Haberdashers and similar small shops need a display counter that shows goods to the customer on one side and serves as a till on the other. The customer looks into a glazed main bay from above, from the front and from the right-hand end. Small, costly goods go in a separate locked showcase at the left. The assistant stands behind, takes goods from the main bay, and also needs a locking cash drawer, a cupboard and a lidded well for till paper.

The aisle behind is 800 mm wide, and a colleague must be able to pass while goods are being taken out. The counter is delivered whole and carried in through a 700 mm doorway. It stands in a heated shop where humidity follows the seasons, and should suit a traditional interior. All glass must be safety glass. A broken pane must be replaceable without taking glued joints apart.

| Need | Target or limit |
|---|---|
| Volume | 60 a year |
| Length | 2,000 mm at most |
| Depth, over everything | must pass a 700 mm doorway |
| Height of top | 800 to 1,050 mm |
| Mass | 110 kg at most |
| Goods on the main bay's upper level | 380 N, spread |
| Person leaning on the glazed top or any edge of it | 300 N, access still working |
| Clear width of access to the main bay | 500 mm or more |
| Height of goods, both levels | 200 mm |
| Force to open the main bay | 20 N at most |
| Aisle left free with the main bay open | 600 mm or more |
| Showcase shelves | 40 N each, height steps of 25 mm or less |
| Cash drawer | opens 200 mm or more with 5 kg of coin, does not fall out |

The designer's answer:

Two loads shape this counter: goods on a long shelf with glass on two sides of it, and a person leaning on the top. Glass on three faces leaves little structure, so I look first at where each load can go down.

**Dividing the length**

The aisle decides how the main bay opens. Two hinged leaves across a bay of about 1,270 mm would swing 636 mm into an 800 mm aisle and leave 164 mm to pass. Sliding doors take none of it. I let two doors overlap by one 44 mm stile and stop each 50 mm short, so that the front-lane door never disappears behind the other with its pull. The clear opening is then half the bay less 72 mm, so 500 mm of access needs a bay of at least 1,144 mm.

Using the full 2,000 mm would stretch the bay to about 1,490 mm, and the sag of every long member grows with the cube of the span, here 1.6 times. I settle on 1,780 mm overall with a 1,272 mm bay. Each door is 658 mm wide and travels 564 mm. The left section holds a shallow showcase in front and the till side behind, back to back against one partition. A mirror covers most of that partition on the showcase side. The top is at 910 mm. The depth is 580 mm over the base moulding and 592 mm over the knobs.

**Material and frame**

The visible frame is oak, with a moulded base and a reeded edge on the wooden top to suit a traditional interior. I want the corner post and the top rails beside the glass only 20 mm wide, rebated to 4 mm lips and still able to hold pins and dowels. Softwood would bruise and split at such lips. Wide panels and floors are oak-veneered plywood, because solid boards would move with the seasons between fixed posts. At 60 a year nothing justifies special tooling: the oak is planed or moulded to constant sections, sawn, routed and drilled, and only the knobs and the drawer's stop peg are turned.

The base has four 70 mm square legs dowelled to 110 mm aprons. The main floor is 18 mm plywood, sunk 70 mm below the deck to gain height under the shelf.

Three 20 mm members meet at the front right corner of the top. A three-way mitre there would leave little wood for a joint. Instead, at all four corners of the glazed top, the long rails keep the lower 11 mm, the end rails lie over them, and a 6 × 40 mm oak peg passes through both into the post.

**The lean on the top**

The top pane is 6 mm toughened glass on felt, lapping its ledge by 6 mm. Taking only a 464 mm wide strip over the 464 mm span, 300 N gives 300 × 464 / 4 / 2,784 = 12.5 MPa, low for toughened glass with its characteristic strength of 120 MPa. At the front and right end, the upright panes fill their rebates through 1 mm felt, so they carry the slim top rails.

The rear has no pane, only the doors' top track over 1,272 mm. The track's second moment is about 82,600 mm⁴. With oak at 11,000 MPa, 300 N at mid-span bends it 300 × 1,272³ / (48 × 11,000 × 82,600) = 14.2 mm. There is only 7 mm above the doors, so they would jam. A deeper track would eat into the opening across its whole depth. I put a 12 × 64 mm fascia behind it, glued to the track and screwed to both posts. Its own 262,000 mm⁴ brings the bending down to 3.4 mm, even without counting the glue line. The load sits on the inner edge and also twists the track; I estimate about 5 mm in all, still to be tested.

**Doors that lift out**

The doors stand 5 mm deep in an oak bottom track and reach 6 mm into the top one. The 7 mm of lift brings the foot 2 mm clear of the lower groove. Each door weighs about 2.6 kg. With waxed oak at a friction of 0.25, it needs 2.6 × 9.81 × 0.25 = 6.4 N. Rollers would add parts without need. The doors pass 7 mm apart, so the pulls are bought flush ones.

**A shelf in a glass bay**

Shelf supports at the ends of the bay would mean a span of nearly 1,270 mm, with glass at one end. At the right I stand a steel T-stand on the floor, 118 mm in from the bay's end. A second one at the left would leave only 436 mm of the door's opening free below the shelf. There a 36 × 20 mm oak ledge is dowelled to the bay's wall instead, and the span is 1,138 mm. The shelf is 1,264 × 480 × 8 mm toughened glass and weighs 119 N. Pushed against the end pane, it still lies 11 mm on the ledge. With 380 N spread on it, the stress is 499 × 1,138 / 8 / 5,120 = 14 MPa and the sag about 7 mm. At 6 mm thick it would survive but sag about 15 mm.

The stand is laser-cut from 20 mm plate. Cast iron would need a pattern and a foundry for 60 pieces a year. If one arm end takes the stand's whole 272 N, the 22 × 20 mm post sees 272 × 164 / 1,613 = 28 MPa. An M8 bolt from below ties the post through its foot plate to the floor. Bought rubber buffers carry the glass on the stand, and felt on the ledge.

**Showcase and till**

The showcase door is an oak frame with through tenons, a 4 mm toughened pane, two brass butts and a lever lock. The bolt throws 8 mm, of which 5.4 mm enters the mullion, since it starts 1 mm inside the stile and crosses a 1.6 mm gap. Two glass shelves sit on 4 mm steel brackets hooked into slotted standards at 21 mm pitch. The standards are 26 mm wide, so that their middle screw fits beside the slots; in line with them it would take the place of one and leave a step of 42 mm. With 40 N on a shelf, each bracket carries 23 N at 58 mm, and its hook pulls 23 × 58 / 20 = 67 N.

The cash drawer slides on its lower edges, guided by a centre runner. A peg through the shelf above stops it at 240 mm, with 150 mm still in the case; lifting the peg releases it. A sliding stay holds the well's lid open at 100°, and a 100 × 50 mm window shows the paper. The window's rim keeps the lid's full 18 mm, which narrows the view. Thinned to 6 mm, it could break under the hand, and at a till someone will lean there.

**Glass that can be changed**

Panes glued into grooves would tie every breakage to a joint. All upright panes therefore enter rebates from inside and are held by pinned oak beads, out of the customer's reach. The showcase mirror stands on the floor behind two screwed oak beads; stuck on, it would have to be torn off the plywood. Pins and wood screws are brass, because steel stains oak. The front and end panes swing in through the open top, which settles the order of work:

1. Build the base, floors and left carcass, with the shelf's ledge.
2. Fit the mirror, posts, sills and bottom track, and stand the sliding doors in place.
3. Peg on the top rails, then fit the fascia and wooden top.
4. Glaze and bead the bay.
5. Bolt down the stand, then lay the shelf and top pane.
6. Hang the small doors and lid, and insert the drawer.

**Check against the brief**

- Volume: met; every process suits batches of 60.
- Length: met, 1,780 mm.
- Doorway: met, 592 mm over the knobs.
- Height: met, 910 mm.
- Mass: not shown yet. The estimate is about 107 kg, still to be confirmed by weighing; glass and mirror alone are about 44 kg. If the other 63 kg, mostly wood, come out 5% heavier, the 110 kg are used up, so before release the pieces must be summed with the densities of the oak and plywood bought. I keep the thicker shelf and the fascia. With a mirror in the main bay and a second stand, the counter would weigh 112 kg, 2 kg over. That mirror, at 460 × 631 × 4 mm, would add 2.9 kg, and the ledge saves about 2 kg, a 3 kg stand less 1 kg of added glass and oak: 112 − 2.9 − 2 = 107 kg.
- Main shelf, 380 N: met by calculation at 14 MPa, against 120 MPa.
- Lean, 300 N: to be tested at the rear edge, about 5 mm against 7 mm.
- Access width: met at the left door on both levels, 564 mm, and 564 − 28 = 536 mm beside the ledge. The right door also opens 564 mm, but below the shelf the stand leaves only 436 mm of that free.
- Goods 200 mm high: met, about 218 mm through the opening below the loaded shelf, clear of the stand, 204 mm under the ledge, and 335 mm above the shelf.
- Opening force: 6.4 N calculated, to be tested.
- Aisle: met; the sliding doors take none of its 800 mm.
- Showcase shelves: steps met, 21 mm throughout. The 40 N load is to be proof-tested.
- Drawer: opening met at 240 mm; the stop with 5 kg of coin is to be tested.
- Safety glass: met, with toughened panes and shelves and a safety-backed mirror.
- Pane replacement: met; no glued joint is opened. The mirror comes out through the showcase door once the shelves are lifted out and its two beads unscrewed.

Some weak spots stay open. The main bay has no lock or dust seal, and its top pane lifts off. The paper well has no feed and is open at the back. I still have to ask the buyer whether the shop can work with these. The legs and the cross frame have some cross-grain glue joints, and the base moulding's 74 mm wide mitres may open in a dry winter. Before release, the movement across the glue joints must be worked out, and the base frame changed to plywood edged with a narrow oak moulding.

design.py (build123d, millimetres) builds the pieces and their assembly, and ends with product, the parts list, where each made piece names the folder of its shop programs. Its other words: bodies: what moves as one, the first standing still; joins: how the copies of a body hold; joints: a tree, each at 0 in the pose drawn; holds_by: the pair that keeps a setting, or hand, or load; lifts_off: kept on by its weight, or free to be pulled out; stops: copies that meet at the end of a range; loops: pins that close a linkage; order: each copy with the way it comes from, and how far; show: about six seconds of the product at work; along: threaded on before the wire is fixed; carries: the load of its use; yearly: how many are made in a year; spec: the ratings, loads, sizes and flows of such a product. Part 1 of 3:

FILE: design.py
"""Oak and glass shop counter: a glazed main bay, a small showcase, and a till side behind it."""
from math import atan2, degrees

from build123d import *


LENGTH, DEPTH, HEIGHT = 1780, 580, 910
NOSE = 12  # the base frame's moulding stands out so far
CASE_X, CASE_Y = LENGTH / 2 - NOSE, DEPTH / 2 - NOSE
PLY, MID_PLY, THIN_PLY = 18, 12, 6
FIT, ROOM, GAP = 0.2, 1, 1.6  # glued joints; round glass and what slides; round what is hinged
GROOVE, HOUSING, REBATE = 6, 5, 8  # depths
LAP = GROOVE - ROOM  # of a pane or panel in its groove
CUTTER_R = 3  # routed inside corners are round

# Base
LEG, LEG_H, EASE, EASE_H = 70, 240, 5, 30
APRON_H, APRON_T, APRON_SET, BAND_H, BAND_PROUD = 110, 22, 5, 30, 3
APRON_Z, APRON_MID, APRON_BACK = LEG_H - APRON_H, APRON_SET + APRON_T / 2, APRON_SET + APRON_T
BRACKET_L, BRACKET_H, BRACKET_T = 68, 62, 18
BRACKET_COVE = (44, -15), (16, -42)  # where the cove between its two rounds begins and ends
WELL_Z = 190  # the main floor lies sunk between the aprons
FLOOR_SLOT = WELL_Z - PLY - APRON_Z, WELL_Z - APRON_Z + FIT  # above the aprons' lower edge
BEARER_X = 396  # cross rail at the left, bearer at the right
FRAME_W, FRAME_T, FRAME_LEDGE, CROSS_W = 74, 20, 10, 78
BULLNOSE, COVE, QUIRK = 5, 6, 2
DECK = LEG_H + FRAME_T
DECK_X, DECK_Y = LENGTH / 2 - FRAME_W + FRAME_LEDGE, DEPTH / 2 - FRAME_W + FRAME_LEDGE
BORDER_W, BORDER_H, BORDER_R_IN, BORDER_R_OUT = 22, 17, 12, 4
FINGER_D, FINGER_DEEP, FINGER_IN = 44, 4, 10  # finger hollows at the ends of the well

# Main bay
SLIM, TOP_T, SILL_H, SILL_R = 20, 18, 14, 3
EAVES = HEIGHT - TOP_T
POST_H = EAVES - DECK
TILL_X = -434  # the wooden top meets the glazed one
BAY_L, BAY_R = TILL_X + SLIM, CASE_X - SLIM
BAY_W, BAY_X = BAY_R - BAY_L, (BAY_L + BAY_R) / 2
WELL_L = 2 * BAY_X - DECK_X
GLASS, THIN_GLASS, FELT, FELT_W = 6, 4, 1, 6
GLASS_LIP, DOOR_LIP = 4, 6  # upright panes go into rebates from inside, edged with felt, and are held by pinned beads
PANE_REBATE = GLASS_LIP, SLIM  # from the outer face
SLIP_W, SLIP_BEVEL = SLIM - GLASS_LIP - GLASS - 2 * FELT, 2  # glazing beads
PIN_D, PIN_L, PIN_DOME, PIN_POINT, PIN_PITCH = 1.2, 15, 0.9, 2, 200  # their pins, of brass since steel stains oak
TOP_REBATE = GLASS + FELT
HALVING = TOP_T - TOP_REBATE  # the long rails' share of each corner, under the end rails
REAR_W = 52  # rear posts and tracks
REAR_Y = CASE_Y - REAR_W
END_L, END_Y = REAR_Y + CASE_Y - SLIM, (REAR_Y - CASE_Y + SLIM) / 2
FILLET_W, FILLET_H, FILLET_L = 18, 7, 464  # low enough for a pane to swing in over it

# Sliding doors
TRACK_H, TRACK_LIP, TRACK_DEEP, TRACK_LAP, LIFT = 12, 6, 5, 6, 7
TOP_TRACK_H = TOP_T + TRACK_LAP + LIFT
FASCIA_H, FASCIA_Z, FASCIA_SCREWS = 64, 840, (10, 30)  # the top track's deep back, which bears the assistant's lean
SLIDER_W, SLIDER_T, SLIDER_STILE, SLIDER_RAIL, SLIDER_GROOVE, SLIDER_BEVEL = 658, 16, 44, 42, 10, 3
SLIDER_Z = DECK + TRACK_H - TRACK_DEEP
SLIDER_H = HEIGHT - TOP_TRACK_H + TRACK_LAP - SLIDER_Z
TRACK_SLOT = SLIDER_T + ROOM
LANES = TRACK_LIP + TRACK_SLOT / 2, REAR_W - TRACK_LIP - TRACK_SLOT / 2
TRACK_STOP = 50  # a block in each lane keeps the open door's pull within reach
TRAVEL = BAY_W - SLIDER_W - TRACK_STOP
PULL_L, PULL_W, PULL_T, PULL_WALL, PULL_IN = 80, 26, 10, 1, 17

# Main shelf
SHELF_L, SHELF_W, SHELF_T, SHELF_Y = 1264, 480, 8, -18  # pushed against either end of the bay, it still lies on the ledge and both buffers
LEDGE_W, LEDGE_L, LEDGE_H, LEDGE_DOWELS = 36, 360, 20, (-140, 0, 140)  # short enough for the front pane and its beads to pass
STAND_X, STAND_H, STAND_T, STAND_POST, STAND_R = 518, 293, 20, 22, 15  # from the bay's middle
ARM_L, ARM_TIP, ARM_ROOT, FOOT_L, FOOT_TIP, FOOT_ROOT = 354, 14, 36, 190, 4, 16
PLATE_W, PLATE_T, PLATE_SPLAY = 66, 4, 20
FOOT_BOLTS, PLATE_SCREWS = [(0, -47), (0, 47)], [(45, -60), (45, 60)]
BUFFER_D, BUFFER_H, BUFFER_Y, STUD_D, STUD_PITCH, STUD_L = 20, 10, 164, 6, 1, 15  # rubber buffers are the arms' raised tips
FOOT_BOLT_D, FOOT_BOLT_PITCH = 4, 0.7
ANCHOR_D, ANCHOR_PITCH, ANCHOR_L, ANCHOR_THREAD, ANCHOR_DRILL = 8, 1.25, 35, 14, 18  # a bolt up through the floor into the stand's post
WASHER_D, WASHER_T = 24, 2  # ISO 7093 M8
STAND_Z = WELL_Z + PLATE_T

# Small showcase and its door
POST_T, POST_W, MULLION_W, MIRROR_POST_W, PANE_RAIL = 18, 40, 36, 30, 40
SHOW_L, SHOW_R = POST_T - CASE_X, BAY_L - MULLION_W
SHOW_W, SHOW_X = SHOW_R - SHOW_L, (SHOW_L + SHOW_R) / 2
DIVIDER_X, PARTITION_Y = -440, -130
MIRROR_POST_Y = PARTITION_Y - MIRROR_POST_W
SIDE_LIGHT = MIRROR_POST_Y + CASE_Y - POST_W
HEAD_H = 20
STOP, STOP_L = 10, 60  # door stops, away from the hinges so that no door binds there
DOOR_W, DOOR_H, DOOR_T, STILE, DOOR_BEVEL = SHOW_W - 2 * GAP, POST_H - HEAD_H - 2 * GAP, 20, 28, 4
DOOR_Z = DECK + GAP + DOOR_H / 2
DOOR_REBATE = -DOOR_T / 2, DOOR_T / 2 - DOOR_LIP
BRIDLE = DOOR_REBATE[1] - 6, DOOR_REBATE[1]  # the slot in each end of a stile for the rail's through tenon
MIRROR_W, BEAD_W, BEAD_T, BEAD_LAP, HEAD_BEAD_W = 330, 16, 9, 5, 12  # the side beads are screwed on and hold the mirror alone
# The standards are flat strips, thick enough for a hand's weight on a shelf
STANDARD_W, STANDARD_L, STANDARD_Z, STANDARD_PITCH, STRIP_T = 26, 608, 575, 380, 4
SLOT_W, SLOT_H, SLOT_PITCH, SLOT_RUN = 4.5, 13, 21, 14  # pitches from the middle slot to each end screw
STANDARD_SCREWS = [(x, k * SLOT_RUN * SLOT_PITCH) for x, k in ((0, -1), (8, 0), (0, 1))]  # the middle one stands beside the slots
SMALL_L, SMALL_W, SMALL_Y, SMALL_SLOTS = 404, 104, -192, (-4, 5)
HOOK_NECK, HOOK_DROP, HOOK_T, HOOK_RISE, HOOK_HEEL, HOOK_ARM, HOOK_LUG = 7, 5, 4, 10, SLOT_PITCH + 3, 114, 3
HOOK_PLAY, HOOK_ROOT, HOOK_TIP, HOOK_GUSSET = 0.4, 15, 6, 20
PAD_L = 96

# Wooden top
OVERHANG, EDGE_T, REED, REED_PITCH = 6, 12, 1.5, 4  # square grooves part the reeds
BOARD_W, STRIP_W, LID_BAY = 140, 26, 198
TOP_L, TOP_F = -CASE_X - OVERHANG, -CASE_Y - OVERHANG
LID_Y = TOP_F + BOARD_W
LID_X, LID_W, LID_L = TOP_L + STRIP_W + LID_BAY / 2, LID_BAY - 2 * GAP, CASE_Y - LID_Y - GAP
FIELD_X = TOP_L + STRIP_W + LID_BAY
WINDOW_W, WINDOW_L, WINDOW_Y = 100, 50, 230  # the well under it is empty and open to the rear: no paper feed is fitted
LIPPING = 6  # oak on the field's free edges

# The lid's sliding stay
LID_OPEN, STAY_W, STAY_T, STAY_PIN, STAY_HEAD, STAY_PLATE, STAY_SCREWS, STAY_INSET = 100, 12, 2, 5, 10, 1.5, 20, 8
STAY_PIVOT, STAY_GUIDE = Vector(100, -27), Vector(210, -36)  # behind and below the hinge pin: on the shut lid, and on the case
STAY_NECK, STAY_BLOCK_L, STAY_BLOCK_H = STAY_T + 3 * FIT, 70, 30  # the shoulders that the arm turns and slides on; the oak block on the end panel
STAY_SHUT, STAY_OPEN = STAY_GUIDE - STAY_PIVOT, STAY_GUIDE - STAY_PIVOT.rotate(Axis.Z, LID_OPEN)

# Till side
TILL_W, TILL_MID = DIVIDER_X - SHOW_L, (DIVIDER_X + SHOW_L) / 2
TILL_Y = PARTITION_Y + PLY
TILL_SHELVES = 680, 782  # undersides: below the drawer and above it
DRAWER_Z = TILL_SHELVES[0] + PLY
DRAWER_W, DRAWER_L, DRAWER_H = TILL_W - 2 * ROOM, CASE_Y - TILL_Y, TILL_SHELVES[1] - DRAWER_Z - 2 * ROOM  # room to swell
DRAWER_SIDE, DRAWER_END, DRAWER_LAP, DRAWER_LIP = 12, 18, 6, 8
DRAWER_OUT, STOP_SPIGOT = 240, PLY + 12  # a peg through the upper shelf stops the drawer; with the peg lifted it comes out
RUNNER_W, RUNNER_H, RUNNER_L = 16, DRAWER_LIP - ROOM, DRAWER_L - 2 * DRAWER_END - FIT  # waxed: one on the shelf between two under the drawer
TRAY_W, TRAY_H, BOWL_D, BOWL_DEEP, BOWL_R, BOWL_PITCH, BOWLS = 74, 22, 62, 17, 4, 76, 5
CUPBOARD_W, CUPBOARD_H = TILL_W - 2 * GAP, TILL_SHELVES[0] - DECK - 2 * GAP
KNOB_D, KNOB_H, KNOB_NECK, KNOB_RIM, KNOB_DOME, SPIGOT_D, SPIGOT_L = 28, 24, 16, 4, 6, 10, 10

# Dowels and screws
DOWEL_SIZES = {"Dowel": (8, 40), "Small dowel": (6, 30), "Peg": (6, 40)}
SCREW_SIZES = {"Small screw": (3, 12), "Hinge screw": (3, 16), "Lid screw": (3, 25), "Fitting screw": (3.5, 16), "Lock screw": (3, 20),
               "Floor screw": (5, 16), "Catch screw": (3, 16), "Fascia screw": (3.5, 30), "Stay screw": (4, 14)}
PILOT_DEEP = 20  # at most
HALF, SMALL_HALF, SUNK, SMALL_SUNK = 20, 15, 11, 12  # a dowel's depth in an edge, and in the face of a board
APRON_DOWELS, BEARER_DOWELS, FRAME_DOWELS = (28, 88), (11, 31), [(-700, 0, 700), (-100, 100)]
BRACKET_DOWEL, MIRROR_DOWEL, FIELD_DOWEL, CORNER_DOWEL = 18, 14, 40, (SLIM - GROOVE) / 2  # from an edge
FRONT_DOWEL_Y, REAR_DOWEL_Y, REAR_DOWEL_PITCH = -255, 254, 26

# Bought fittings
HINGE_L, HINGE_W, HINGE_T, KNUCKLE, PIN = 50, 14, 1.1, 4.6, 2.4  # brass butt hinge 50 x 28
HINGE_SCREWS = [(8.3, z) for z in (-18, 0, 18)]
HINGE_SINK = 6.1  # takes the head of a 3 mm screw flush
SEAT_L, SEAT_R = HINGE_L + FIT, 2.5  # a hinge's seat runs out at the cutter's radius
DOOR_HINGES, LID_HINGES, CUPBOARD_HINGES = 422, 106, 300  # apart
LOCK_W, LOCK_H, LOCK_T, LOCK_SCREWS, BACKSET = 25, 63.5, 8, 54, 13  # narrow lever lock for cupboard or drawer
BOLT_W, BOLT_T, THROW = 17.5, 4, 8
KEYHOLE_D, KEYHOLE_W, KEYHOLE_DROP = 5.5, 2.5, 9
ESCUTCHEON_W, ESCUTCHEON_H, ESCUTCHEON_T, ESCUTCHEON_DROP = 11, 18, 2, 3
CATCH_L, CATCH_W, CATCH_SCREWS, CATCH_EAR, STRIKE_T, STRIKE_SCREWS = 40, 13, 30, 3, 1.2, 23
CATCH_POLES, CATCH_SLOT_Y = 0.8, 6.9  # the catch is set in its slots
BOLT_HOLE, BOLT_SINK, PLATE_HOLE, PLATE_SINK, SMALL_HOLE, SMALL_SINK = 4.5, 9, 5.5, 10, 3.4, 6  # for M4, 5 mm and 3 mm screws
FITTING_HOLE, FITTING_SINK, ANCHOR_HOLE = 3.9, 7, 9  # for 3.5 mm screws and M8

# Routed recesses, as limits along x, y and z of their pieces; but for the window
BOLT_MORTISE = (0, THROW + 1), (DOOR_T + 1.5, DOOR_T + LOCK_T - 1), (DOOR_Z - DECK - 12, DOOR_Z - DECK + 12)
TILL_MORTISE = (-12, 12), (REAR_W - DRAWER_END - LOCK_T + 1, REAR_W - DRAWER_END - 1), (0, THROW + 1)
HOOK_GROOVES = [((x - 3.5, x + 3.5), (0, GROOVE + 1),
                 (STANDARD_Z - DECK + STANDARD_SCREWS[0][1] + 8, STANDARD_Z - DECK + STANDARD_SCREWS[-1][1] - 8))
                for x in (SHOW_W / 2 - STANDARD_PITCH / 2, SHOW_W / 2 + STANDARD_PITCH / 2)]
WINDOW = (-WINDOW_W / 2, WINDOW_W / 2), (WINDOW_Y - WINDOW_L / 2, WINDOW_Y + WINDOW_L / 2), (0, TOP_T)
KEY_WAY = (-ESCUTCHEON_DROP - 7.5, -ESCUTCHEON_DROP + 7.5), (STILE / 2 - 4, STILE / 2 + 4), (-DOOR_T / 2, DOOR_T / 2)
TILL_KEY_Z = DRAWER_H - BACKSET - ESCUTCHEON_DROP
TILL_KEY_WAY = (-4, 4), (0, DRAWER_END), (TILL_KEY_Z - 7.5, TILL_KEY_Z + 7.5)
LEG_REBATE, LEG_REBATE_R = ((APRON_BACK - LEG / 2, LEG), (APRON_BACK - LEG / 2, LEG), (WELL_Z - PLY - 10, DECK)), 8
LID_RELIEF = (-LID_W / 2, LID_W / 2), (0, TILL_Y - LID_Y + 2 * GAP), (0, ROOM)

UP, DOWN, WEST, EAST, FORE, AFT = (0, 0, 1), (0, 0, -1), (-1, 0, 0), (1, 0, 0), (0, -1, 0), (0, 1, 0)
FRONT, RIGHT, REAR, LEFT = 0, 90, 180, 270
STANDING, HANGING = (Align.CENTER, Align.CENTER, Align.MIN), (Align.CENTER, Align.CENTER, Align.MAX)


def span(size, middle=0):
    return middle - size / 2, middle + size / 2


def side(turn, reach):
    """A member of a frame: its outer face lies at this reach from the frame's middle."""
    return Rot(0, 0, turn) * Pos(0, -reach, 0)


def facing(point, way):
    return Plane(point, z_dir=way).location


# Where each copy stands
DOOR = Pos(SHOW_X, DOOR_T / 2 - CASE_Y, DOOR_Z) * Rot(90, 0, 0)
SLIDERS = [Pos(BAY_X + s * (BAY_W - SLIDER_W) / 2, REAR_Y + lane, SLIDER_Z + SLIDER_H / 2) * Rot(90, 0, 0) for s, lane in zip((-1, 1), LANES)]
SIDE_FRAME = Pos(POST_T / 2 - CASE_X, MIRROR_POST_Y - SIDE_LIGHT / 2, DECK + POST_H / 2) * Rot(0, 0, LEFT) * Rot(90, 0, 0)
DRAWER = Pos(TILL_MID, CASE_Y - DRAWER_L / 2, DRAWER_Z)
CUPBOARD = Plane((TILL_MID, CASE_Y - PLY / 2, DECK + GAP + CUPBOARD_H / 2), x_dir=WEST, z_dir=AFT).location
STAY = Plane((SHOW_L + TOP_T, LID_Y + GAP / 2, HEIGHT), x_dir=AFT, z_dir=EAST).location
STAY_ARM = STAY * Pos(STAY_PIVOT) * Rot(0, 0, degrees(atan2(STAY_SHUT.Y, STAY_SHUT.X)))
STAND = Pos(BAY_X + STAND_X, SHELF_Y, STAND_Z)
LEDGE = Pos(DIVIDER_X + PLY, SHELF_Y, STAND_Z + STAND_H + BUFFER_H - FELT)
STANDARDS = [Pos(SHOW_X + s * STANDARD_PITCH / 2, PARTITION_Y - STRIP_T, STANDARD_Z) for s in (-1, 1)]
HOOKS = [at * Pos(0, 0, k * SLOT_PITCH - SLOT_H / 2) for k in SMALL_SLOTS for at in STANDARDS]
APRONS = [Pos(0, 0, APRON_Z) * side(turn, reach) for turn, reach in ((FRONT, CASE_Y), (RIGHT, CASE_X), (REAR, CASE_Y), (LEFT, CASE_X))]
APRON_HALVES = [CASE_X - LEG, CASE_Y - LEG] * 2
HINGES = [*[Pos(SHOW_L + GAP / 2, -CASE_Y, DOOR_Z + s * DOOR_HINGES / 2) for s in (-1, 1)],
          *[Plane((LID_X + s * LID_HINGES / 2, LID_Y + GAP / 2, HEIGHT), x_dir=AFT, z_dir=WEST).location for s in (-1, 1)],
          *[Pos(SHOW_L + GAP / 2, CASE_Y, DECK + GAP + CUPBOARD_H / 2 + s * CUPBOARD_HINGES / 2) * Rot(180, 0, 0) for s in (-1, 1)]]
HUNG = [("Hinge post-1", "Hinge stile-1")] * 2 + [("Top board-1", "Lid-1")] * 2 + [("Rear left post-1", "Cupboard stile-1")] * 2
LOCK = Pos(SHOW_R - GAP - STILE / 2, DOOR_T - CASE_Y, DOOR_Z)
TILL_LOCK = Plane((TILL_MID, CASE_Y - DRAWER_END, DRAWER_Z + DRAWER_H - BACKSET), x_dir=UP, z_dir=EAST).location
CATCH = Pos(DIVIDER_X - 2 * CATCH_L, CASE_Y - PLY - STRIKE_T, TILL_SHELVES[0]) * Rot(180, 0, 0)
BAY_H, BAY_Z = POST_H - SILL_H, (DECK + SILL_H + EAVES) / 2
LIGHTS = {  # each glazed opening: its middle on the rebate's floor, looking inward; its clear width and height; its glass
    "Front": (Plane((BAY_X, GLASS_LIP - CASE_Y, BAY_Z), x_dir=WEST, z_dir=AFT).location, BAY_W, BAY_H, GLASS),
    "End": (Plane((CASE_X - GLASS_LIP, END_Y, BAY_Z), x_dir=FORE, z_dir=WEST).location, END_L, BAY_H, GLASS),
    "Side": (SIDE_FRAME * Rot(0, 180, 0) * Pos(0, 0, GLASS_LIP - POST_T / 2), SIDE_LIGHT, POST_H - 2 * PANE_RAIL, THIN_GLASS),
    "Door": (DOOR * Rot(0, 180, 0) * Pos(0, 0, -DOOR_REBATE[1]), DOOR_W - 2 * STILE, DOOR_H - 2 * STILE, THIN_GLASS),
}
BEADS = {  # of each opening: the edge, its bead, and what that is pinned to
    "Front": [(RIGHT, "Post bead", "Front mullion-1"), (LEFT, "Corner bead", "Corner post-1"),
              (FRONT, "Front bead", "Front sill-1"), (REAR, "Front bead", "Front top rail-1")],
    "End": [(LEFT, "Post bead", "Rear right post-1"), (FRONT, "End bead", "End sill-1"), (REAR, "End bead", "Right top rail-1")],
    "Side": [(LEFT, "Stile bead", "Hinge post-1"), (RIGHT, "Stile bead", "Mirror post-1"),
             (FRONT, "Side bead", "Pane rail-1"), (REAR, "Side bead", "Pane rail-2")],
    "Door": [(RIGHT, "Stile bead", "Hinge stile-1"), (LEFT, "Stile bead", "Lock stile-1"),
             (FRONT, "Door bead", "Door rail-1"), (REAR, "Door bead", "Door rail-2")],
}
BEAD_L = {"Front bead": BAY_W, "End bead": END_L, "Side bead": SIDE_LIGHT, "Door bead": DOOR_W - 2 * STILE,
          "Post bead": BAY_H + 2 * GROOVE, "Corner bead": BAY_H + 2 * GROOVE, "Stile bead": POST_H - 2 * (PANE_RAIL - GROOVE)}
SPIGOT_R = SPIGOT_D / 2 - 0.05
STOP_Y = TILL_Y + DRAWER_END + DRAWER_OUT + SPIGOT_R
TOP_PANE_W = REAR_Y + CASE_Y - 2 * SLIM
TOP_PANE_Y = (REAR_Y - CASE_Y) / 2
AT = {
    "Leg": [Pos(sx * (CASE_X - LEG / 2), sy * (CASE_Y - LEG / 2), 0) * Rot(0, 0, 90 * k) for k, (sx, sy) in enumerate([(-1, -1), (1, -1), (1, 1), (-1, 1)])],
    "Long apron": APRONS[0::2],
    "End apron": APRONS[1::2],
    "Leg bracket": [at * Pos(s * half, APRON_MID, 0) * Rot(0, 0, turn) for at, half in zip(APRONS, APRON_HALVES) for s, turn in ((-1, 0), (1, 180))],
    "Cross rail": [Pos(-BEARER_X, 0, APRON_Z) * side(LEFT, APRON_T / 2)],
    "Bearer": [Pos(BEARER_X, 0, APRON_Z) * side(LEFT, APRON_T / 2)],
    "Main floor": [Pos(0, 0, WELL_Z - PLY)],
    "Front base frame": [Pos(0, 0, LEG_H) * side(FRONT, DEPTH / 2)],
    "Right base frame": [Pos(0, 0, LEG_H) * side(RIGHT, LENGTH / 2)],
    "Rear base frame": [Pos(0, 0, LEG_H) * side(REAR, DEPTH / 2)],
    "Left base frame": [Pos(0, 0, LEG_H) * side(LEFT, LENGTH / 2)],
    "Cross frame": [Pos(WELL_L, 0, LEG_H)],
    "Left floor": [Pos(-DECK_X, 0, DECK - MID_PLY)],

    "Long border": [Pos(BAY_X, 0, DECK - MID_PLY) * side(turn, DECK_Y) for turn in (FRONT, REAR)],
    "End border": [Pos(BAY_X, 0, DECK - MID_PLY) * side(turn, DECK_X - BAY_X) for turn in (RIGHT, LEFT)],
    "End fillet": [Pos(x, REAR_Y - FILLET_L / 2, DECK) * Rot(0, 0, turn) for x, turn in ((BAY_R, RIGHT), (DIVIDER_X + PLY, LEFT))],

    "Corner post": [Pos(CASE_X, -CASE_Y, DECK) * Rot(0, 0, RIGHT)],
    "Rear right post": [Pos(CASE_X, REAR_Y, DECK) * Rot(0, 0, RIGHT)],
    "Front mullion": [Pos(SHOW_R, -CASE_Y, DECK)],
    "Rear mullion": [Pos(DIVIDER_X, REAR_Y, DECK)],
    "Hinge post": [Pos(-CASE_X, -CASE_Y, DECK)],
    "Mirror post": [Pos(-CASE_X, MIRROR_POST_Y, DECK)],
    "Rear left post": [Pos(-CASE_X, REAR_Y, DECK)],
    "Pane rail": [SIDE_FRAME * side(turn, POST_H / 2) for turn in (FRONT, REAR)],
    "End panel": [Pos(SHOW_L, 0, DECK)],
    "Divider": [Pos(DIVIDER_X, 0, DECK)],
    "Partition": [Pos(SHOW_L, PARTITION_Y, DECK)],
    "Till shelf": [Pos(TILL_MID, TILL_Y, z) for z in TILL_SHELVES],
    "Drawer rail": [Pos(TILL_MID, REAR_Y, TILL_SHELVES[0])],
    "Lock rail": [Pos(TILL_MID, REAR_Y, TILL_SHELVES[1])],
    "Stay block": [STAY * Pos(STAY_GUIDE)],
    "Front head rail": [Pos(SHOW_X, -CASE_Y, EAVES)],
    "Rear head rail": [Pos(TILL_MID, REAR_Y, EAVES)],
    "Door stop": [*[Pos(SHOW_R, DOOR_T - CASE_Y, z) for z in (DECK, EAVES - STOP_L)], Pos(DIVIDER_X, CASE_Y - PLY - ROOM - STOP, DECK)],
    "Front sill": [Pos(BAY_X, -CASE_Y, DECK)],
    "End sill": [Pos(CASE_X, END_Y, DECK) * Rot(0, 0, RIGHT)],
    "Bottom track": [Pos(BAY_X, REAR_Y, DECK)],
    "Track stop": [Pos(BAY_X + s * (BAY_W - TRACK_STOP) / 2, REAR_Y + lane, SLIDER_Z) for s, lane in zip((1, -1), LANES)],
    "Top track": [Pos(BAY_X, REAR_Y, EAVES)],
    "Track fascia": [Pos(BAY_X, CASE_Y, FASCIA_Z)],
    "Front top rail": [Pos(BAY_X, -CASE_Y, EAVES)],
    "Right top rail": [Pos(CASE_X, 0, EAVES) * Rot(0, 0, RIGHT)],
    "Left top rail": [Pos(TILL_X, 0, EAVES) * Rot(0, 0, LEFT)],
    "Top board": [Pos(TOP_L, TOP_F, EAVES)],
    "Top strip": [Pos(TOP_L, LID_Y, EAVES)],
    "Top field": [Pos(FIELD_X + LIPPING, LID_Y, EAVES)],
    "Side lipping": [Pos(FIELD_X, LID_Y, EAVES)],
    "Rear lipping": [Pos(FIELD_X + LIPPING, CASE_Y - LIPPING, EAVES)],
    "Lid": [Pos(LID_X, LID_Y + GAP, EAVES)],
    "Hinge stile": [DOOR * side(LEFT, DOOR_W / 2)],
    "Lock stile": [DOOR * side(RIGHT, DOOR_W / 2)],
    "Door rail": [DOOR * side(turn, DOOR_H / 2) for turn in (FRONT, REAR)],
    "Escutcheon": [LOCK * Pos(0, -DOOR_T, 0), TILL_LOCK * Pos(0, -DRAWER_END, 0) * Rot(0, 90, 0)],
    "Pull stile": [at * side(turn, SLIDER_W / 2) for at, turn in zip(SLIDERS, (LEFT, RIGHT))],
    "Meeting stile": [at * side(turn, SLIDER_W / 2) for at, turn in zip(SLIDERS, (RIGHT, LEFT))],
    "Slider rail": [at * side(turn, SLIDER_H / 2) for at in SLIDERS for turn in (FRONT, REAR)],
    "Slider panel": SLIDERS,
    "Mirror bead": [Pos(SHOW_X, PARTITION_Y, DECK + (POST_H - HEAD_BEAD_W) / 2) * Rot(90, 0, 0) * side(turn, MIRROR_W / 2 + BEAD_W - BEAD_LAP) for turn in (LEFT, RIGHT)],
    "Head bead": [Pos(SHOW_X, PARTITION_Y, EAVES) * Rot(90, 0, 0) * Rot(0, 0, REAR)],
    "Cupboard stile": [CUPBOARD * side(RIGHT, CUPBOARD_W / 2)],
    "Knob stile": [CUPBOARD * side(LEFT, CUPBOARD_W / 2)],
    "Cupboard rail": [CUPBOARD * side(turn, CUPBOARD_H / 2) for turn in (REAR, FRONT)],
    "Cupboard panel": [CUPBOARD],
    "Drawer front": [DRAWER * side(REAR, DRAWER_L / 2)],
    "Drawer back": [DRAWER * side(FRONT, DRAWER_L / 2)],
    "Drawer side": [DRAWER * side(turn, DRAWER_W / 2) for turn in (RIGHT, LEFT)],
    "Drawer bottom": [DRAWER * Pos(0, 0, DRAWER_LIP)],
    "Drawer runner": [DRAWER, *[DRAWER * Pos(s * (RUNNER_W + ROOM / 2), 0, ROOM) for s in (-1, 1)]],
    "Coin tray": [DRAWER * Pos(0, DRAWER_L / 2 - DRAWER_END - ROOM - TRAY_W / 2, DRAWER_LIP + THIN_PLY)],
    "Stop peg": [Pos(TILL_MID, STOP_Y, TILL_SHELVES[1] + PLY)],
    "Knob": [facing((TILL_MID, CASE_Y, DRAWER_Z + DRAWER_H / 2), AFT), facing((DIVIDER_X - GAP - SLIDER_STILE / 2, CASE_Y, TILL_SHELVES[0] - 80), AFT)],
    "Stand": [STAND],
    "Foot plate": [STAND],
    "Standard": STANDARDS,
    "Shelf bracket": HOOKS,
    "Bracket felt": [at * Pos(0, SMALL_Y - PARTITION_Y + STRIP_T, HOOK_RISE) for at in HOOKS],
    "Small shelf": [Pos(SHOW_X, SMALL_Y, at.position.Z + HOOK_RISE + FELT) for at in HOOKS[::2]],
    "Buffer": [STAND * Pos(0, s * BUFFER_Y, STAND_H) for s in (-1, 1)],
    "Foot bolt": [STAND * facing((x, y, -PLATE_T), DOWN) for x, y in FOOT_BOLTS],
    "Floor washer": [STAND * facing((0, 0, -PLATE_T - PLY), DOWN)],
    "Floor bolt": [STAND * facing((0, 0, -PLATE_T - PLY - WASHER_T), DOWN)],
    "Long felt": [Pos(BAY_X, TOP_PANE_Y + s * (TOP_PANE_W + FELT_W) / 2, HEIGHT - TOP_REBATE) for s in (-1, 1)],
    "Short felt": [Pos(BAY_X + s * (BAY_W + FELT_W) / 2, TOP_PANE_Y, HEIGHT - TOP_REBATE) for s in (-1, 1)],
    "Shelf ledge": [LEDGE],
    "Ledge felt": [LEDGE * Pos(LEDGE_W / 2, 0, 0)],
}
AT["Flush pull"] = [at * Pos(0, PULL_IN, -SLIDER_T / 2) for at in AT["Pull stile"]]

# Each dowel and screw brings its holes to the pieces that it joins
FRAMES = ["Front base frame-1", "Right base frame-1", "Rear base frame-1", "Left base frame-1"]
FIXINGS = []  # copy, the copies that it enters from, those that it ends in, its way out
HOLES = [(copy, at, SPIGOT_D, SPIGOT_L + 1) for copy, at in zip(("Drawer front-1", "Knob stile-1"), AT["Knob"])]
HOLES += [("Main floor-1", at, ANCHOR_HOLE + ROOM, PLY + 1) for at in AT["Floor washer"]]
HOLES += [("Till shelf-1", Pos(TILL_MID, STOP_Y, DRAWER_Z), SPIGOT_D + ROOM / 2, PLY + 1)]  # both shelves are drilled alike


def fixing(kind, at, upper, lower):
    AT.setdefault(kind, []).append(at)
    FIXINGS.append((f"{kind}-{len(AT[kind])}", upper, lower, tuple(round(v, 4) for v in Plane(at).z_dir)))


def dowel(kind, at, sunk, lower, upper):
    """A dowel sunk so far into the lower copies; the rest stands in the upper ones."""
    d, length = DOWEL_SIZES[kind]
    fixing(kind, at * Pos(0, 0, -sunk), upper, lower)
    HOLES.extend((copy, at, d, sunk + 1) for copy in lower)
    HOLES.extend((copy, at * Rot(180, 0, 0), d, length - sunk + 1) for copy in upper)


def screw(kind, at, thick, fitting, wood):
    """A screw in a pilot hole; so much of its length lies in the fitting."""
    d, length = SCREW_SIZES[kind]
    fixing(kind, at, [fitting], [wood])
    HOLES.append((wood, at * Pos(0, 0, -thick), round(0.7 * d, 1), min(length - thick, PILOT_DEEP)))


def dowel_base():
    for k, (rail, at, half) in enumerate(zip(["Long apron-1", "End apron-1", "Long apron-2", "End apron-2"], APRONS, APRON_HALVES)):
        for end, s in enumerate((-1, 1)):
            for z in APRON_DOWELS:
                dowel("Dowel", at * facing((s * half, APRON_MID, z), (-s, 0, 0)), HALF, [f"Leg-{(k + end) % 4 + 1}"], [rail])
            dowel("Small dowel", at * facing((s * (half - BRACKET_DOWEL), APRON_MID, 0), DOWN), SMALL_HALF, [rail], [f"Leg bracket-{2 * k + end + 1}"])
        for x in FRAME_DOWELS[k % 2]:
            dowel("Dowel", at * facing((x, APRON_MID, APRON_H), DOWN), SUNK, [FRAMES[k]], [rail])
    for s, rail in ((-1, "Long apron-1"), (1, "Long apron-2")):
        for x, bearer in ((-BEARER_X, "Cross rail-1"), (BEARER_X, "Bearer-1")):
            for z in BEARER_DOWELS:
                dowel("Dowel", facing((x, s * (CASE_Y - APRON_BACK), APRON_Z + z), (0, -s, 0)), SUNK, [rail], [bearer])


def dowel_posts():
    left, right = POST_T / 2 - CASE_X, CASE_X - SLIM / 2
    for x, y, frame, post in ((left, FRONT_DOWEL_Y, 3, "Hinge post-1"), (left, MIRROR_POST_Y + MIRROR_DOWEL, 3, "Mirror post-1"),
                              (left, REAR_DOWEL_Y, 3, "Rear left post-1"), (right, REAR_DOWEL_Y, 1, "Rear right post-1"),
                              (SHOW_R + MULLION_W / 2, FRONT_DOWEL_Y, 0, "Front mullion-1"), ((DIVIDER_X + BAY_L) / 2, REAR_DOWEL_Y, 2, "Rear mullion-1")):
        dowel("Dowel", facing((x, y, DECK), UP), SUNK, [FRAMES[frame]], [post])
    dowel("Small dowel", facing((CASE_X - CORNER_DOWEL, CORNER_DOWEL - CASE_Y, DECK), UP), SMALL_SUNK, FRAMES[:2], ["Corner post-1"])
    for x, y, top, post in ((left, FRONT_DOWEL_Y, "Top board-1", "Hinge post-1"), (SHOW_R + CORNER_DOWEL, FRONT_DOWEL_Y, "Top board-1", "Front mullion-1"),
                            (left, REAR_DOWEL_Y, "Top strip-1", "Rear left post-1")):
        dowel("Small dowel", facing((x, y, EAVES), DOWN), SMALL_SUNK, [top], [post])
    # an oak peg goes through both halves of each top corner into the post
    for x, y, rail, end, post in ((TILL_X + CORNER_DOWEL, CORNER_DOWEL - CASE_Y, "Front top rail-1", "Left top rail-1", "Front mullion-1"),
                                  (CASE_X - CORNER_DOWEL, CORNER_DOWEL - CASE_Y, "Front top rail-1", "Right top rail-1", "Corner post-1"),
                                  (TILL_X + SLIM / 2, REAR_DOWEL_Y, "Top track-1", "Left top rail-1", "Rear mullion-1"),
                                  (right, REAR_DOWEL_Y, "Top track-1", "Right top rail-1", "Rear right post-1")):
        dowel("Peg", facing((x, y, EAVES), DOWN), TOP_T, [rail], [post])
        HOLES.append((end, Pos(x, y, HEIGHT), DOWEL_SIZES["Peg"][0], TOP_REBATE + 1))


def dowel_rails():
    for y in span(REAR_DOWEL_PITCH, REAR_DOWEL_Y):
        for z, rail in zip((*TILL_SHELVES, EAVES - PLY), ("Drawer rail-1", "Lock rail-1", "Rear head rail-1")):
            for x, way, post in ((SHOW_L, EAST, "Rear left post-1"), (DIVIDER_X, WEST, "Rear mullion-1")):
                dowel("Small dowel", facing((x, y, z + PLY / 2), way), SMALL_SUNK, [post], [rail])
    for x, way, post in ((SHOW_L, EAST, "Hinge post-1"), (SHOW_R, WEST, "Front mullion-1")):
        dowel("Small dowel", facing((x, DOOR_T / 2 - CASE_Y, EAVES - HEAD_H / 2), way), SMALL_SUNK, [post], ["Front head rail-1"])
    for x, top in ((POST_T / 2 - CASE_X, "Top strip-1"), (FIELD_X + FIELD_DOWEL, "Top field-1"), (TILL_X - FIELD_DOWEL, "Top field-1")):
        dowel("Small dowel", facing((x, LID_Y, EAVES + TOP_T / 2), AFT), SMALL_HALF, ["Top board-1"], [top])
    for y in LEDGE_DOWELS:
        dowel("Small dowel", LEDGE * facing((0, y, -LEDGE_H / 2), EAST), SMALL_SUNK, ["Divider-1"], ["Shelf ledge-1"])


FASCIA_HOLES = [facing((x, NOSE, z), AFT) for x in span(BAY_W + SLIM) for z in FASCIA_SCREWS]
BRACKET_HOLES = [facing((x, -TOP_T - STAY_PLATE, STAY_INSET), FORE) for x in span(STAY_SCREWS, STAY_PIVOT.X)]
BEAD_HOLES = [Pos(x, (BEAD_W - BEAD_LAP - ROOM) / 2, BEAD_T) for x in (-250, 0, 250)]


def screw_fittings():
    for k, (at, woods) in enumerate(zip(HINGES, HUNG), 1):
        for s, leaf, wood in zip((-1, 1), ("Fixed leaf", "Moving leaf"), woods):
            kind = "Small screw" if "post" in wood else "Lid screw" if "Lid" in wood else "Hinge screw"  # the lid's go into end grain
            thick = HINGE_T - (HINGE_SINK - SMALL_SINK) / 2
            for y, z in HINGE_SCREWS:
                screw(kind, at * facing((s * (KNUCKLE / 2 - thick), y, z), (-s, 0, 0)), thick, f"{leaf}-{k}", wood)
    for k, s in enumerate((-1, 1)):
        for x, z in STANDARD_SCREWS:
            screw("Fitting screw", STANDARDS[k] * facing((x, 0, z), FORE), STRIP_T, f"Standard-{k + 1}", "Partition-1")
        for at in BEAD_HOLES:
            screw("Lock screw", AT["Mirror bead"][k] * at, BEAD_T, f"Mirror bead-{k + 1}", "Partition-1")
        screw("Floor screw", STAND * Pos(*PLATE_SCREWS[k], 0), PLATE_T, "Foot plate-1", "Main floor-1")
        screw("Lock screw", LOCK * facing((0, LOCK_T, s * LOCK_SCREWS / 2), AFT), LOCK_T, "Lock case-1", "Lock stile-1")
        screw("Catch screw", CATCH * Pos(s * CATCH_SCREWS / 2, CATCH_SLOT_Y, CATCH_EAR), CATCH_EAR, "Catch-1", "Drawer rail-1")
        screw("Small screw", CATCH * facing((s * STRIKE_SCREWS / 2, 0, CATCH_W / 2), AFT), STRIKE_T, "Strike-1", "Cupboard rail-1")
        screw("Lock screw", TILL_LOCK * facing((0, LOCK_T, s * LOCK_SCREWS / 2), AFT), LOCK_T, "Lock case-2", "Drawer front-1")
        screw("Hinge screw", STAY * BRACKET_HOLES[k], STAY_PLATE, "Stay bracket-1", "Lid-1")
    screw("Stay screw", STAY * Pos(STAY_GUIDE), 0, "Stay arm-1", "Stay block-1")
    for at, post in zip(FASCIA_HOLES, ["Rear mullion-1"] * 2 + ["Rear right post-1"] * 2):
        screw("Fascia screw", AT["Track fascia"][0] * at, NOSE, "Track fascia-1", post)

def pin_beads(light):
    """Places the beads of an opening and gives their names. The pins go in aslant through the bevel, past the glass; their pilots are drilled in place."""
    middle, width, height, glass = LIGHTS[light]
    for turn, kind, wood in BEADS[light]:
        at = middle * Pos(0, 0, glass + 2 * FELT) * side(turn, (height if turn in (FRONT, REAR) else width) / 2 + GROOVE)
        AT.setdefault(kind, []).append(at)
        copy, pins = f"{kind}-{len(AT[kind])}", 2 * max(round(BEAD_L[kind] / PIN_PITCH / 2), 1)
        for k in range(pins):
            x = BEAD_L[kind] * ((k + 0.5) / pins - 0.5)
            fixing("Glazing nail", at * facing((x, GROOVE - SLIP_BEVEL / 2, SLIP_W - SLIP_BEVEL / 2), (0, 1, 1)), [copy], [wood])
        yield copy


dowel_base()
dowel_posts()
dowel_rails()
screw_fittings()
BEADED = {light: list(pin_beads(light)) for light in LIGHTS}

# Features that many pieces share
def block(x, y, z, mode=Mode.ADD):
    """A box between limits along x, y and z."""
    with Locations((min(x), min(y), min(z))):
        Box(*(max(v) - min(v) for v in (x, y, z)), align=Align.MIN, mode=mode)


def cut(x, y, z):
    block(x, y, z, Mode.SUBTRACT)


def rounded(x, y, z, axis=Axis.Z, radius=CUTTER_R):
    """What a cutter that stands along the axis takes out between these limits."""
    with BuildPart() as recess:
        block(x, y, z)
        fillet(recess.edges().filter_by(axis), radius)
    return recess.part


def holes_in(name):
    """The holes of a piece in its own coordinates: place, diameter and depth."""
    return [(AT[name][0].inverse() * at, d, depth) for copy, at, d, depth in HOLES if copy == f"{name}-1"]


def drilled(at, d, depth):
    with Locations(at):
        Cylinder(d / 2, depth, align=HANGING, mode=Mode.SUBTRACT)
    with Locations(at * Pos(0, 0, -depth)):
        Cone(0.02 * d, d / 2, 0.29 * d, align=HANGING, mode=Mode.SUBTRACT)  # the drill's point


def drill(name):
    for hole in holes_in(name):
        drilled(*hole)


def hinge_seats(name):
    """Each seat's place and depth: it is stopped in the case, and runs across the edge of a door."""
    return [(AT[name][0].inverse() * at * Pos(s * (KNUCKLE / 2 - SEAT_R), 0, 0) * Rot(90, 0, 0), depth)
            for at, woods in zip(HINGES, HUNG) for s, wood, depth in zip((-1, 1), woods, (HINGE_W + FIT, DOOR_T)) if wood == f"{name}-1"]


def hinge_seat(depth):
    with BuildPart() as seat:
        with BuildSketch():
            SlotCenterToCenter(SEAT_L, 2 * SEAT_R, rotation=90)
        extrude(amount=-depth)
    return seat.part


def let_in_hinges(name):
    add([at * hinge_seat(depth) for at, depth in hinge_seats(name)], mode=Mode.SUBTRACT)


def mitre(length):
    for s in (-1, 1):
        split(bisect_by=Plane((s * length / 2, 0, 0), z_dir=(-s, -1, 0)))


def board(name, x, y, z):
    """A plain rectangular piece with its holes."""
    with BuildPart() as piece:
        block(x, y, z)
        drill(name)
    return piece.part


# Base
def make_leg():
    with BuildPart() as leg:
        for plane, mode in ((Plane.XZ, Mode.ADD), (Plane.YZ, Mode.INTERSECT)):
            with BuildSketch(plane):
                with BuildLine():
                    Polyline((0, LEG_H), (LEG / 2, LEG_H), (LEG / 2, EASE_H))
                    TangentArc((LEG / 2, EASE_H), (LEG / 2 - EASE, 0), tangent=(0, -1))
                    Line((LEG / 2 - EASE, 0), (0, 0))
                    mirror(about=Plane.YZ)
                make_face()
            extrude(amount=LEG, both=True, mode=mode)
        add(rounded(*LEG_REBATE, Axis.X, LEG_REBATE_R), mode=Mode.SUBTRACT)  # the corner of the well
        drill("Leg")
    return leg.part


def sunk_face(length):
    return span(length), (0, APRON_SET), (BAND_H, APRON_H)


def apron(name, length):
    with BuildPart() as rail:
        block(span(length), (APRON_SET - BAND_PROUD, APRON_BACK), (0, APRON_H))
        cut(*sunk_face(length))
        drill(name)
    return rail.part


def make_long_apron():
    with BuildPart() as rail:
        add(apron("Long apron", 2 * (CASE_X - LEG)))
        cut(span(LENGTH), (APRON_BACK - GROOVE, APRON_BACK), FLOOR_SLOT)
    return rail.part


def make_end_apron():
    return apron("End apron", 2 * (CASE_Y - LEG))


def make_leg_bracket():
    with BuildPart() as bracket:
        with BuildSketch(Plane.XZ):
            with BuildLine():
                Polyline((0, -BRACKET_H), (0, 0), (BRACKET_L, 0))
                tip = TangentArc((BRACKET_L, 0), BRACKET_COVE[0], tangent=(-1, -2))
                cove = TangentArc(tip @ 1, BRACKET_COVE[1], tangent=tip % 1)
                TangentArc(cove @ 1, (0, -BRACKET_H), tangent=cove % 1)
            make_face()
        extrude(amount=BRACKET_T / 2, both=True)
        drill("Leg bracket")
    return bracket.part


def make_cross_rail():  # closes the well at the left
    length = span(2 * (CASE_Y - APRON_BACK))
    with BuildPart() as rail:
        block(length, (0, APRON_T), (0, APRON_H))
        cut(length, (APRON_T - GROOVE, APRON_T), FLOOR_SLOT)
        drill("Cross rail")
    return rail.part


def make_bearer():
    return board("Bearer", span(2 * (CASE_Y - APRON_BACK)), (0, APRON_T), (0, FLOOR_SLOT[0]))


FLOOR_NOTCHES = [((CASE_X - LEG - CUTTER_R, CASE_X), (s * (CASE_Y - APRON_BACK - FIT), s * CASE_Y), (0, PLY)) for s in (-1, 1)]


def make_main_floor():
    with BuildPart() as floor:
        block((APRON_T / 2 - BEARER_X - LAP, CASE_X - APRON_BACK), span(2 * (CASE_Y - APRON_BACK + LAP)), (0, PLY))
        add([rounded(*notch) for notch in FLOOR_NOTCHES], mode=Mode.SUBTRACT)  # at the legs
        drill("Main floor")
    return floor.part


def base_frame(name, length):
    """A bullnose and a cove outside, a rebate for floor and border inside."""
    with BuildPart() as frame:
        with BuildSketch(Plane.YZ):
            with BuildLine():
                nose = ThreePointArc((BULLNOSE, 0), (0, BULLNOSE), (BULLNOSE, 2 * BULLNOSE))
                quirk = Line(nose @ 1, (BULLNOSE, 2 * BULLNOSE + QUIRK))
                cove = RadiusArc(quirk @ 1, (BULLNOSE + COVE, FRAME_T - QUIRK), -COVE)
                Polyline(cove @ 1, (BULLNOSE + COVE, FRAME_T), (FRAME_W, FRAME_T), (FRAME_W, 0), nose @ 0)
            make_face()
        extrude(amount=length / 2, both=True)
        cut(span(length), (FRAME_W - FRAME_LEDGE, FRAME_W), (FRAME_T - MID_PLY, FRAME_T))
        mitre(length)
        drill(name)
    return frame.part


def finger_hollow(x, y, deck):
    with Locations((x, y, deck + BORDER_H - FINGER_DEEP)):
        Hole(FINGER_D / 2, BORDER_H, mode=Mode.SUBTRACT)


def make_front_base_frame():
    return base_frame("Front base frame", LENGTH)


def make_rear_base_frame():
    return base_frame("Rear base frame", LENGTH)


def make_left_base_frame():
    return base_frame("Left base frame", DEPTH)


def make_right_base_frame():
    with BuildPart() as frame:
        add(base_frame("Right base frame", DEPTH))
        finger_hollow(0, FRAME_W - FRAME_LEDGE + FINGER_IN, FRAME_T)
    return frame.part


CROSS_X = -CROSS_W - FRAME_LEDGE, FRAME_LEDGE
CROSS_LAPS = [(CROSS_X, (s * (DECK_Y - FRAME_LEDGE), s * DECK_Y), (0, FRAME_T - MID_PLY)) for s in (-1, 1)]


def make_cross_frame():  # under the divider; its ends lap into the rebates
    with BuildPart() as frame:
        block(CROSS_X, span(2 * DECK_Y), (0, FRAME_T - MID_PLY))
        block((-CROSS_W, 0), span(2 * DECK_Y), (0, FRAME_T))
        for lap in CROSS_LAPS:
            cut(*lap)
        finger_hollow(FINGER_IN, 0, FRAME_T)
    return frame.part


def make_left_floor():
    return board("Left floor", (FIT, DECK_X + WELL_L - CROSS_W - FIT), span(2 * (DECK_Y - FIT)), (0, MID_PLY))


def border(length):
    with BuildPart() as strip:
        block(span(length), (0, BORDER_W), (0, BORDER_H))
        fillet(strip.edges().filter_by(Axis.X).group_by(Axis.Z)[-1].sort_by(Axis.Y)[-1], BORDER_R_IN)
        fillet(strip.edges().filter_by(Axis.X).group_by(Axis.Z)[-1].sort_by(Axis.Y)[0], BORDER_R_OUT)
        mitre(length)
    return strip.part


def make_long_border():
    return border(DECK_X - WELL_L)


def make_end_border():
    with BuildPart() as strip:
        add(border(2 * DECK_Y))
        finger_hollow(0, FINGER_IN, MID_PLY)
    return strip.part


def make_end_fillet():
    with BuildPart() as strip:
        block(span(FILLET_L), (0, FILLET_W), (0, FILLET_H))
        fillet(strip.edges().filter_by(Axis.X).group_by(Axis.Z)[-1].sort_by(Axis.Y)[-1], FILLET_H - 1)
    return strip.part


# Posts and panels
TALL = 0, POST_H
SIDE_REBATE = GLASS_LIP, POST_T
END_REBATE = POST_T - MID_PLY, POST_T


def make_corner_post():
    with BuildPart() as post:
        block((0, SLIM), (0, SLIM), TALL)
        cut((SLIM - GROOVE, SLIM), PANE_REBATE, TALL)
        cut(PANE_REBATE, (SLIM - GROOVE, SLIM), TALL)
        drill("Corner post")
    return post.part


def make_rear_right_post():
    with BuildPart() as post:
        block((0, REAR_W), (0, SLIM), TALL)
        cut((0, GROOVE), PANE_REBATE, TALL)
        drill("Rear right post")
    return post.part


def make_front_mullion():
    with BuildPart() as post:
        block((0, MULLION_W), (0, POST_W), TALL)
        cut((MULLION_W - GROOVE, MULLION_W), PANE_REBATE, TALL)
        cut(span(PLY + FIT, DIVIDER_X + PLY / 2 - SHOW_R), (POST_W - REBATE, POST_W), TALL)
        add(rounded(*BOLT_MORTISE, Axis.X, 2.5), mode=Mode.SUBTRACT)
        drill("Front mullion")
    return post.part


def make_rear_mullion():
    with BuildPart() as post:
        block((0, BAY_L - DIVIDER_X), (0, REAR_W), TALL)
        cut((0, PLY), (0, REBATE), TALL)
        drill("Rear mullion")
    return post.part


def make_hinge_post():
    with BuildPart() as post:
        block((0, POST_T), (0, POST_W), TALL)
        cut(SIDE_REBATE, (POST_W - GROOVE, POST_W), TALL)
        let_in_hinges("Hinge post")
        drill("Hinge post")
    return post.part


def make_mirror_post():
    with BuildPart() as post:
        block((0, POST_T), (0, MIRROR_POST_W), TALL)
        cut(SIDE_REBATE, (0, GROOVE), TALL)
        cut(END_REBATE, (MIRROR_POST_W - REBATE, MIRROR_POST_W), TALL)
        drill("Mirror post")
    return post.part


def make_rear_left_post():
    with BuildPart() as post:
        block((0, POST_T), (0, REAR_W), TALL)
        cut(END_REBATE, (0, REBATE), TALL)
        let_in_hinges("Rear left post")
        drill("Rear left post")
    return post.part


def housings(s):
    """For the partition and the two till shelves, in a panel that lies on this side of x = 0."""
    deep = 0, s * HOUSING
    return [(deep, span(PLY + FIT, PARTITION_Y + PLY / 2), TALL),
            *[(deep, (PARTITION_Y, REAR_Y + REBATE), (z - DECK, z - DECK + PLY + FIT)) for z in TILL_SHELVES]]


def side_panel(thick, front, s):
    with BuildPart() as panel:
        block((0, s * thick), (front, REAR_Y + REBATE), TALL)
        for housing in housings(s):
            cut(*housing)
    return panel.part


def make_end_panel():
    return side_panel(MID_PLY, PARTITION_Y - REBATE, -1)


def make_divider():
    with BuildPart() as panel:
        add(side_panel(PLY, POST_W - REBATE - CASE_Y, 1))
        drill("Divider")
    return panel.part


def make_partition():  # behind the mirror
    with BuildPart() as panel:
        block((-HOUSING, TILL_W + HOUSING), (0, PLY), TALL)
        add([rounded(*groove, Axis.Y) for groove in HOOK_GROOVES], mode=Mode.SUBTRACT)
        drill("Partition")
    return panel.part


def make_till_shelf():
    return board("Till shelf", span(TILL_W + 2 * HOUSING), (0, REAR_Y - TILL_Y), (0, PLY))


def make_stay_block():
    return board("Stay block", span(STAY_BLOCK_L), span(STAY_BLOCK_H), (-TOP_T, 0))


def make_shelf_ledge():  # carries the main shelf's left end
    return board("Shelf ledge", (0, LEDGE_W), span(LEDGE_L), (-LEDGE_H, 0))


# Rails, sills and tracks
def make_front_head_rail():
    return board("Front head rail", span(SHOW_W), (0, DOOR_T), (-HEAD_H, 0))


def make_door_stop():
    return board("Door stop", (-STOP, 0), (0, STOP), (0, STOP_L))


def make_rear_head_rail():  # the lid lies on it
    return board("Rear head rail", span(TILL_W), (0, REAR_W), (-TOP_T, 0))


def make_drawer_rail():  # the lower shelf's oak edge
    return board("Drawer rail", span(TILL_W), (0, REAR_W), (0, PLY))


def make_lock_rail():  # the upper shelf's
    with BuildPart() as rail:
        add(board("Lock rail", span(TILL_W), (0, REAR_W), (0, PLY)))
        add(rounded(*TILL_MORTISE, radius=2.5), mode=Mode.SUBTRACT)
    return rail.part


def sill(length):
    with BuildPart() as rail:
        block(span(length), (0, SLIM), (0, SILL_H))
        fillet(rail.edges().group_by(Axis.Z)[-1].sort_by(Axis.Y)[0], SILL_R)
        cut(span(length), PANE_REBATE, (SILL_H - GROOVE, SILL_H))
    return rail.part


def make_front_sill():
    return sill(BAY_W)


def make_end_sill():
    return sill(END_L)


def make_bottom_track():
    with BuildPart() as track:
        block(span(BAY_W), (0, REAR_W), (0, TRACK_H))
        for lane in LANES:
            cut(span(BAY_W), span(TRACK_SLOT, lane), (TRACK_H - TRACK_DEEP, TRACK_H))
    return track.part


def make_track_stop():
    return board("Track stop", span(TRACK_STOP), span(TRACK_SLOT - FIT), (0, TRACK_DEEP))


# The top frame
LONG_RAIL = span(BAY_W + 2 * SLIM)
RAIL_ENDS = [(s * BAY_W / 2, s * (BAY_W / 2 + SLIM)) for s in (-1, 1)]
UPPER, LIPS = (HALVING, TOP_T), (TOP_T - TOP_TRACK_H, 0)
PANE_END = GROOVE + ROOM  # a stopped rebate runs so far past the opening
TRACK_HALVINGS = [(x, (-SLIM, REAR_W), UPPER) for x in RAIL_ENDS]
TRACK_SEATS = [(x, (-SLIM, REAR_W), LIPS) for x in RAIL_ENDS]
TRACK_REBATE = (BAY_W / 2 - 10, BAY_W / 2 + SLIM - GLASS_LIP), (-2 * SLIM, PANE_END), (LIPS[0], GROOVE)  # the end pane swings in here
FRONT_HALVINGS = [(x, (0, SLIM), UPPER) for x in RAIL_ENDS]
FRONT_LEDGE = LONG_RAIL, (SLIM - TOP_REBATE, SLIM), UPPER
FRONT_REBATES = [(span(BAY_W + 2 * PANE_END), (GLASS_LIP, 2 * SLIM), (0, GROOVE)),
                 ((BAY_W / 2 - SLIM, BAY_W / 2 + SLIM - GLASS_LIP), (SLIM - PANE_END, 2 * SLIM), (0, GROOVE))]
END_PANE_REBATE = span(2 * CASE_Y), PANE_REBATE, (0, GROOVE)
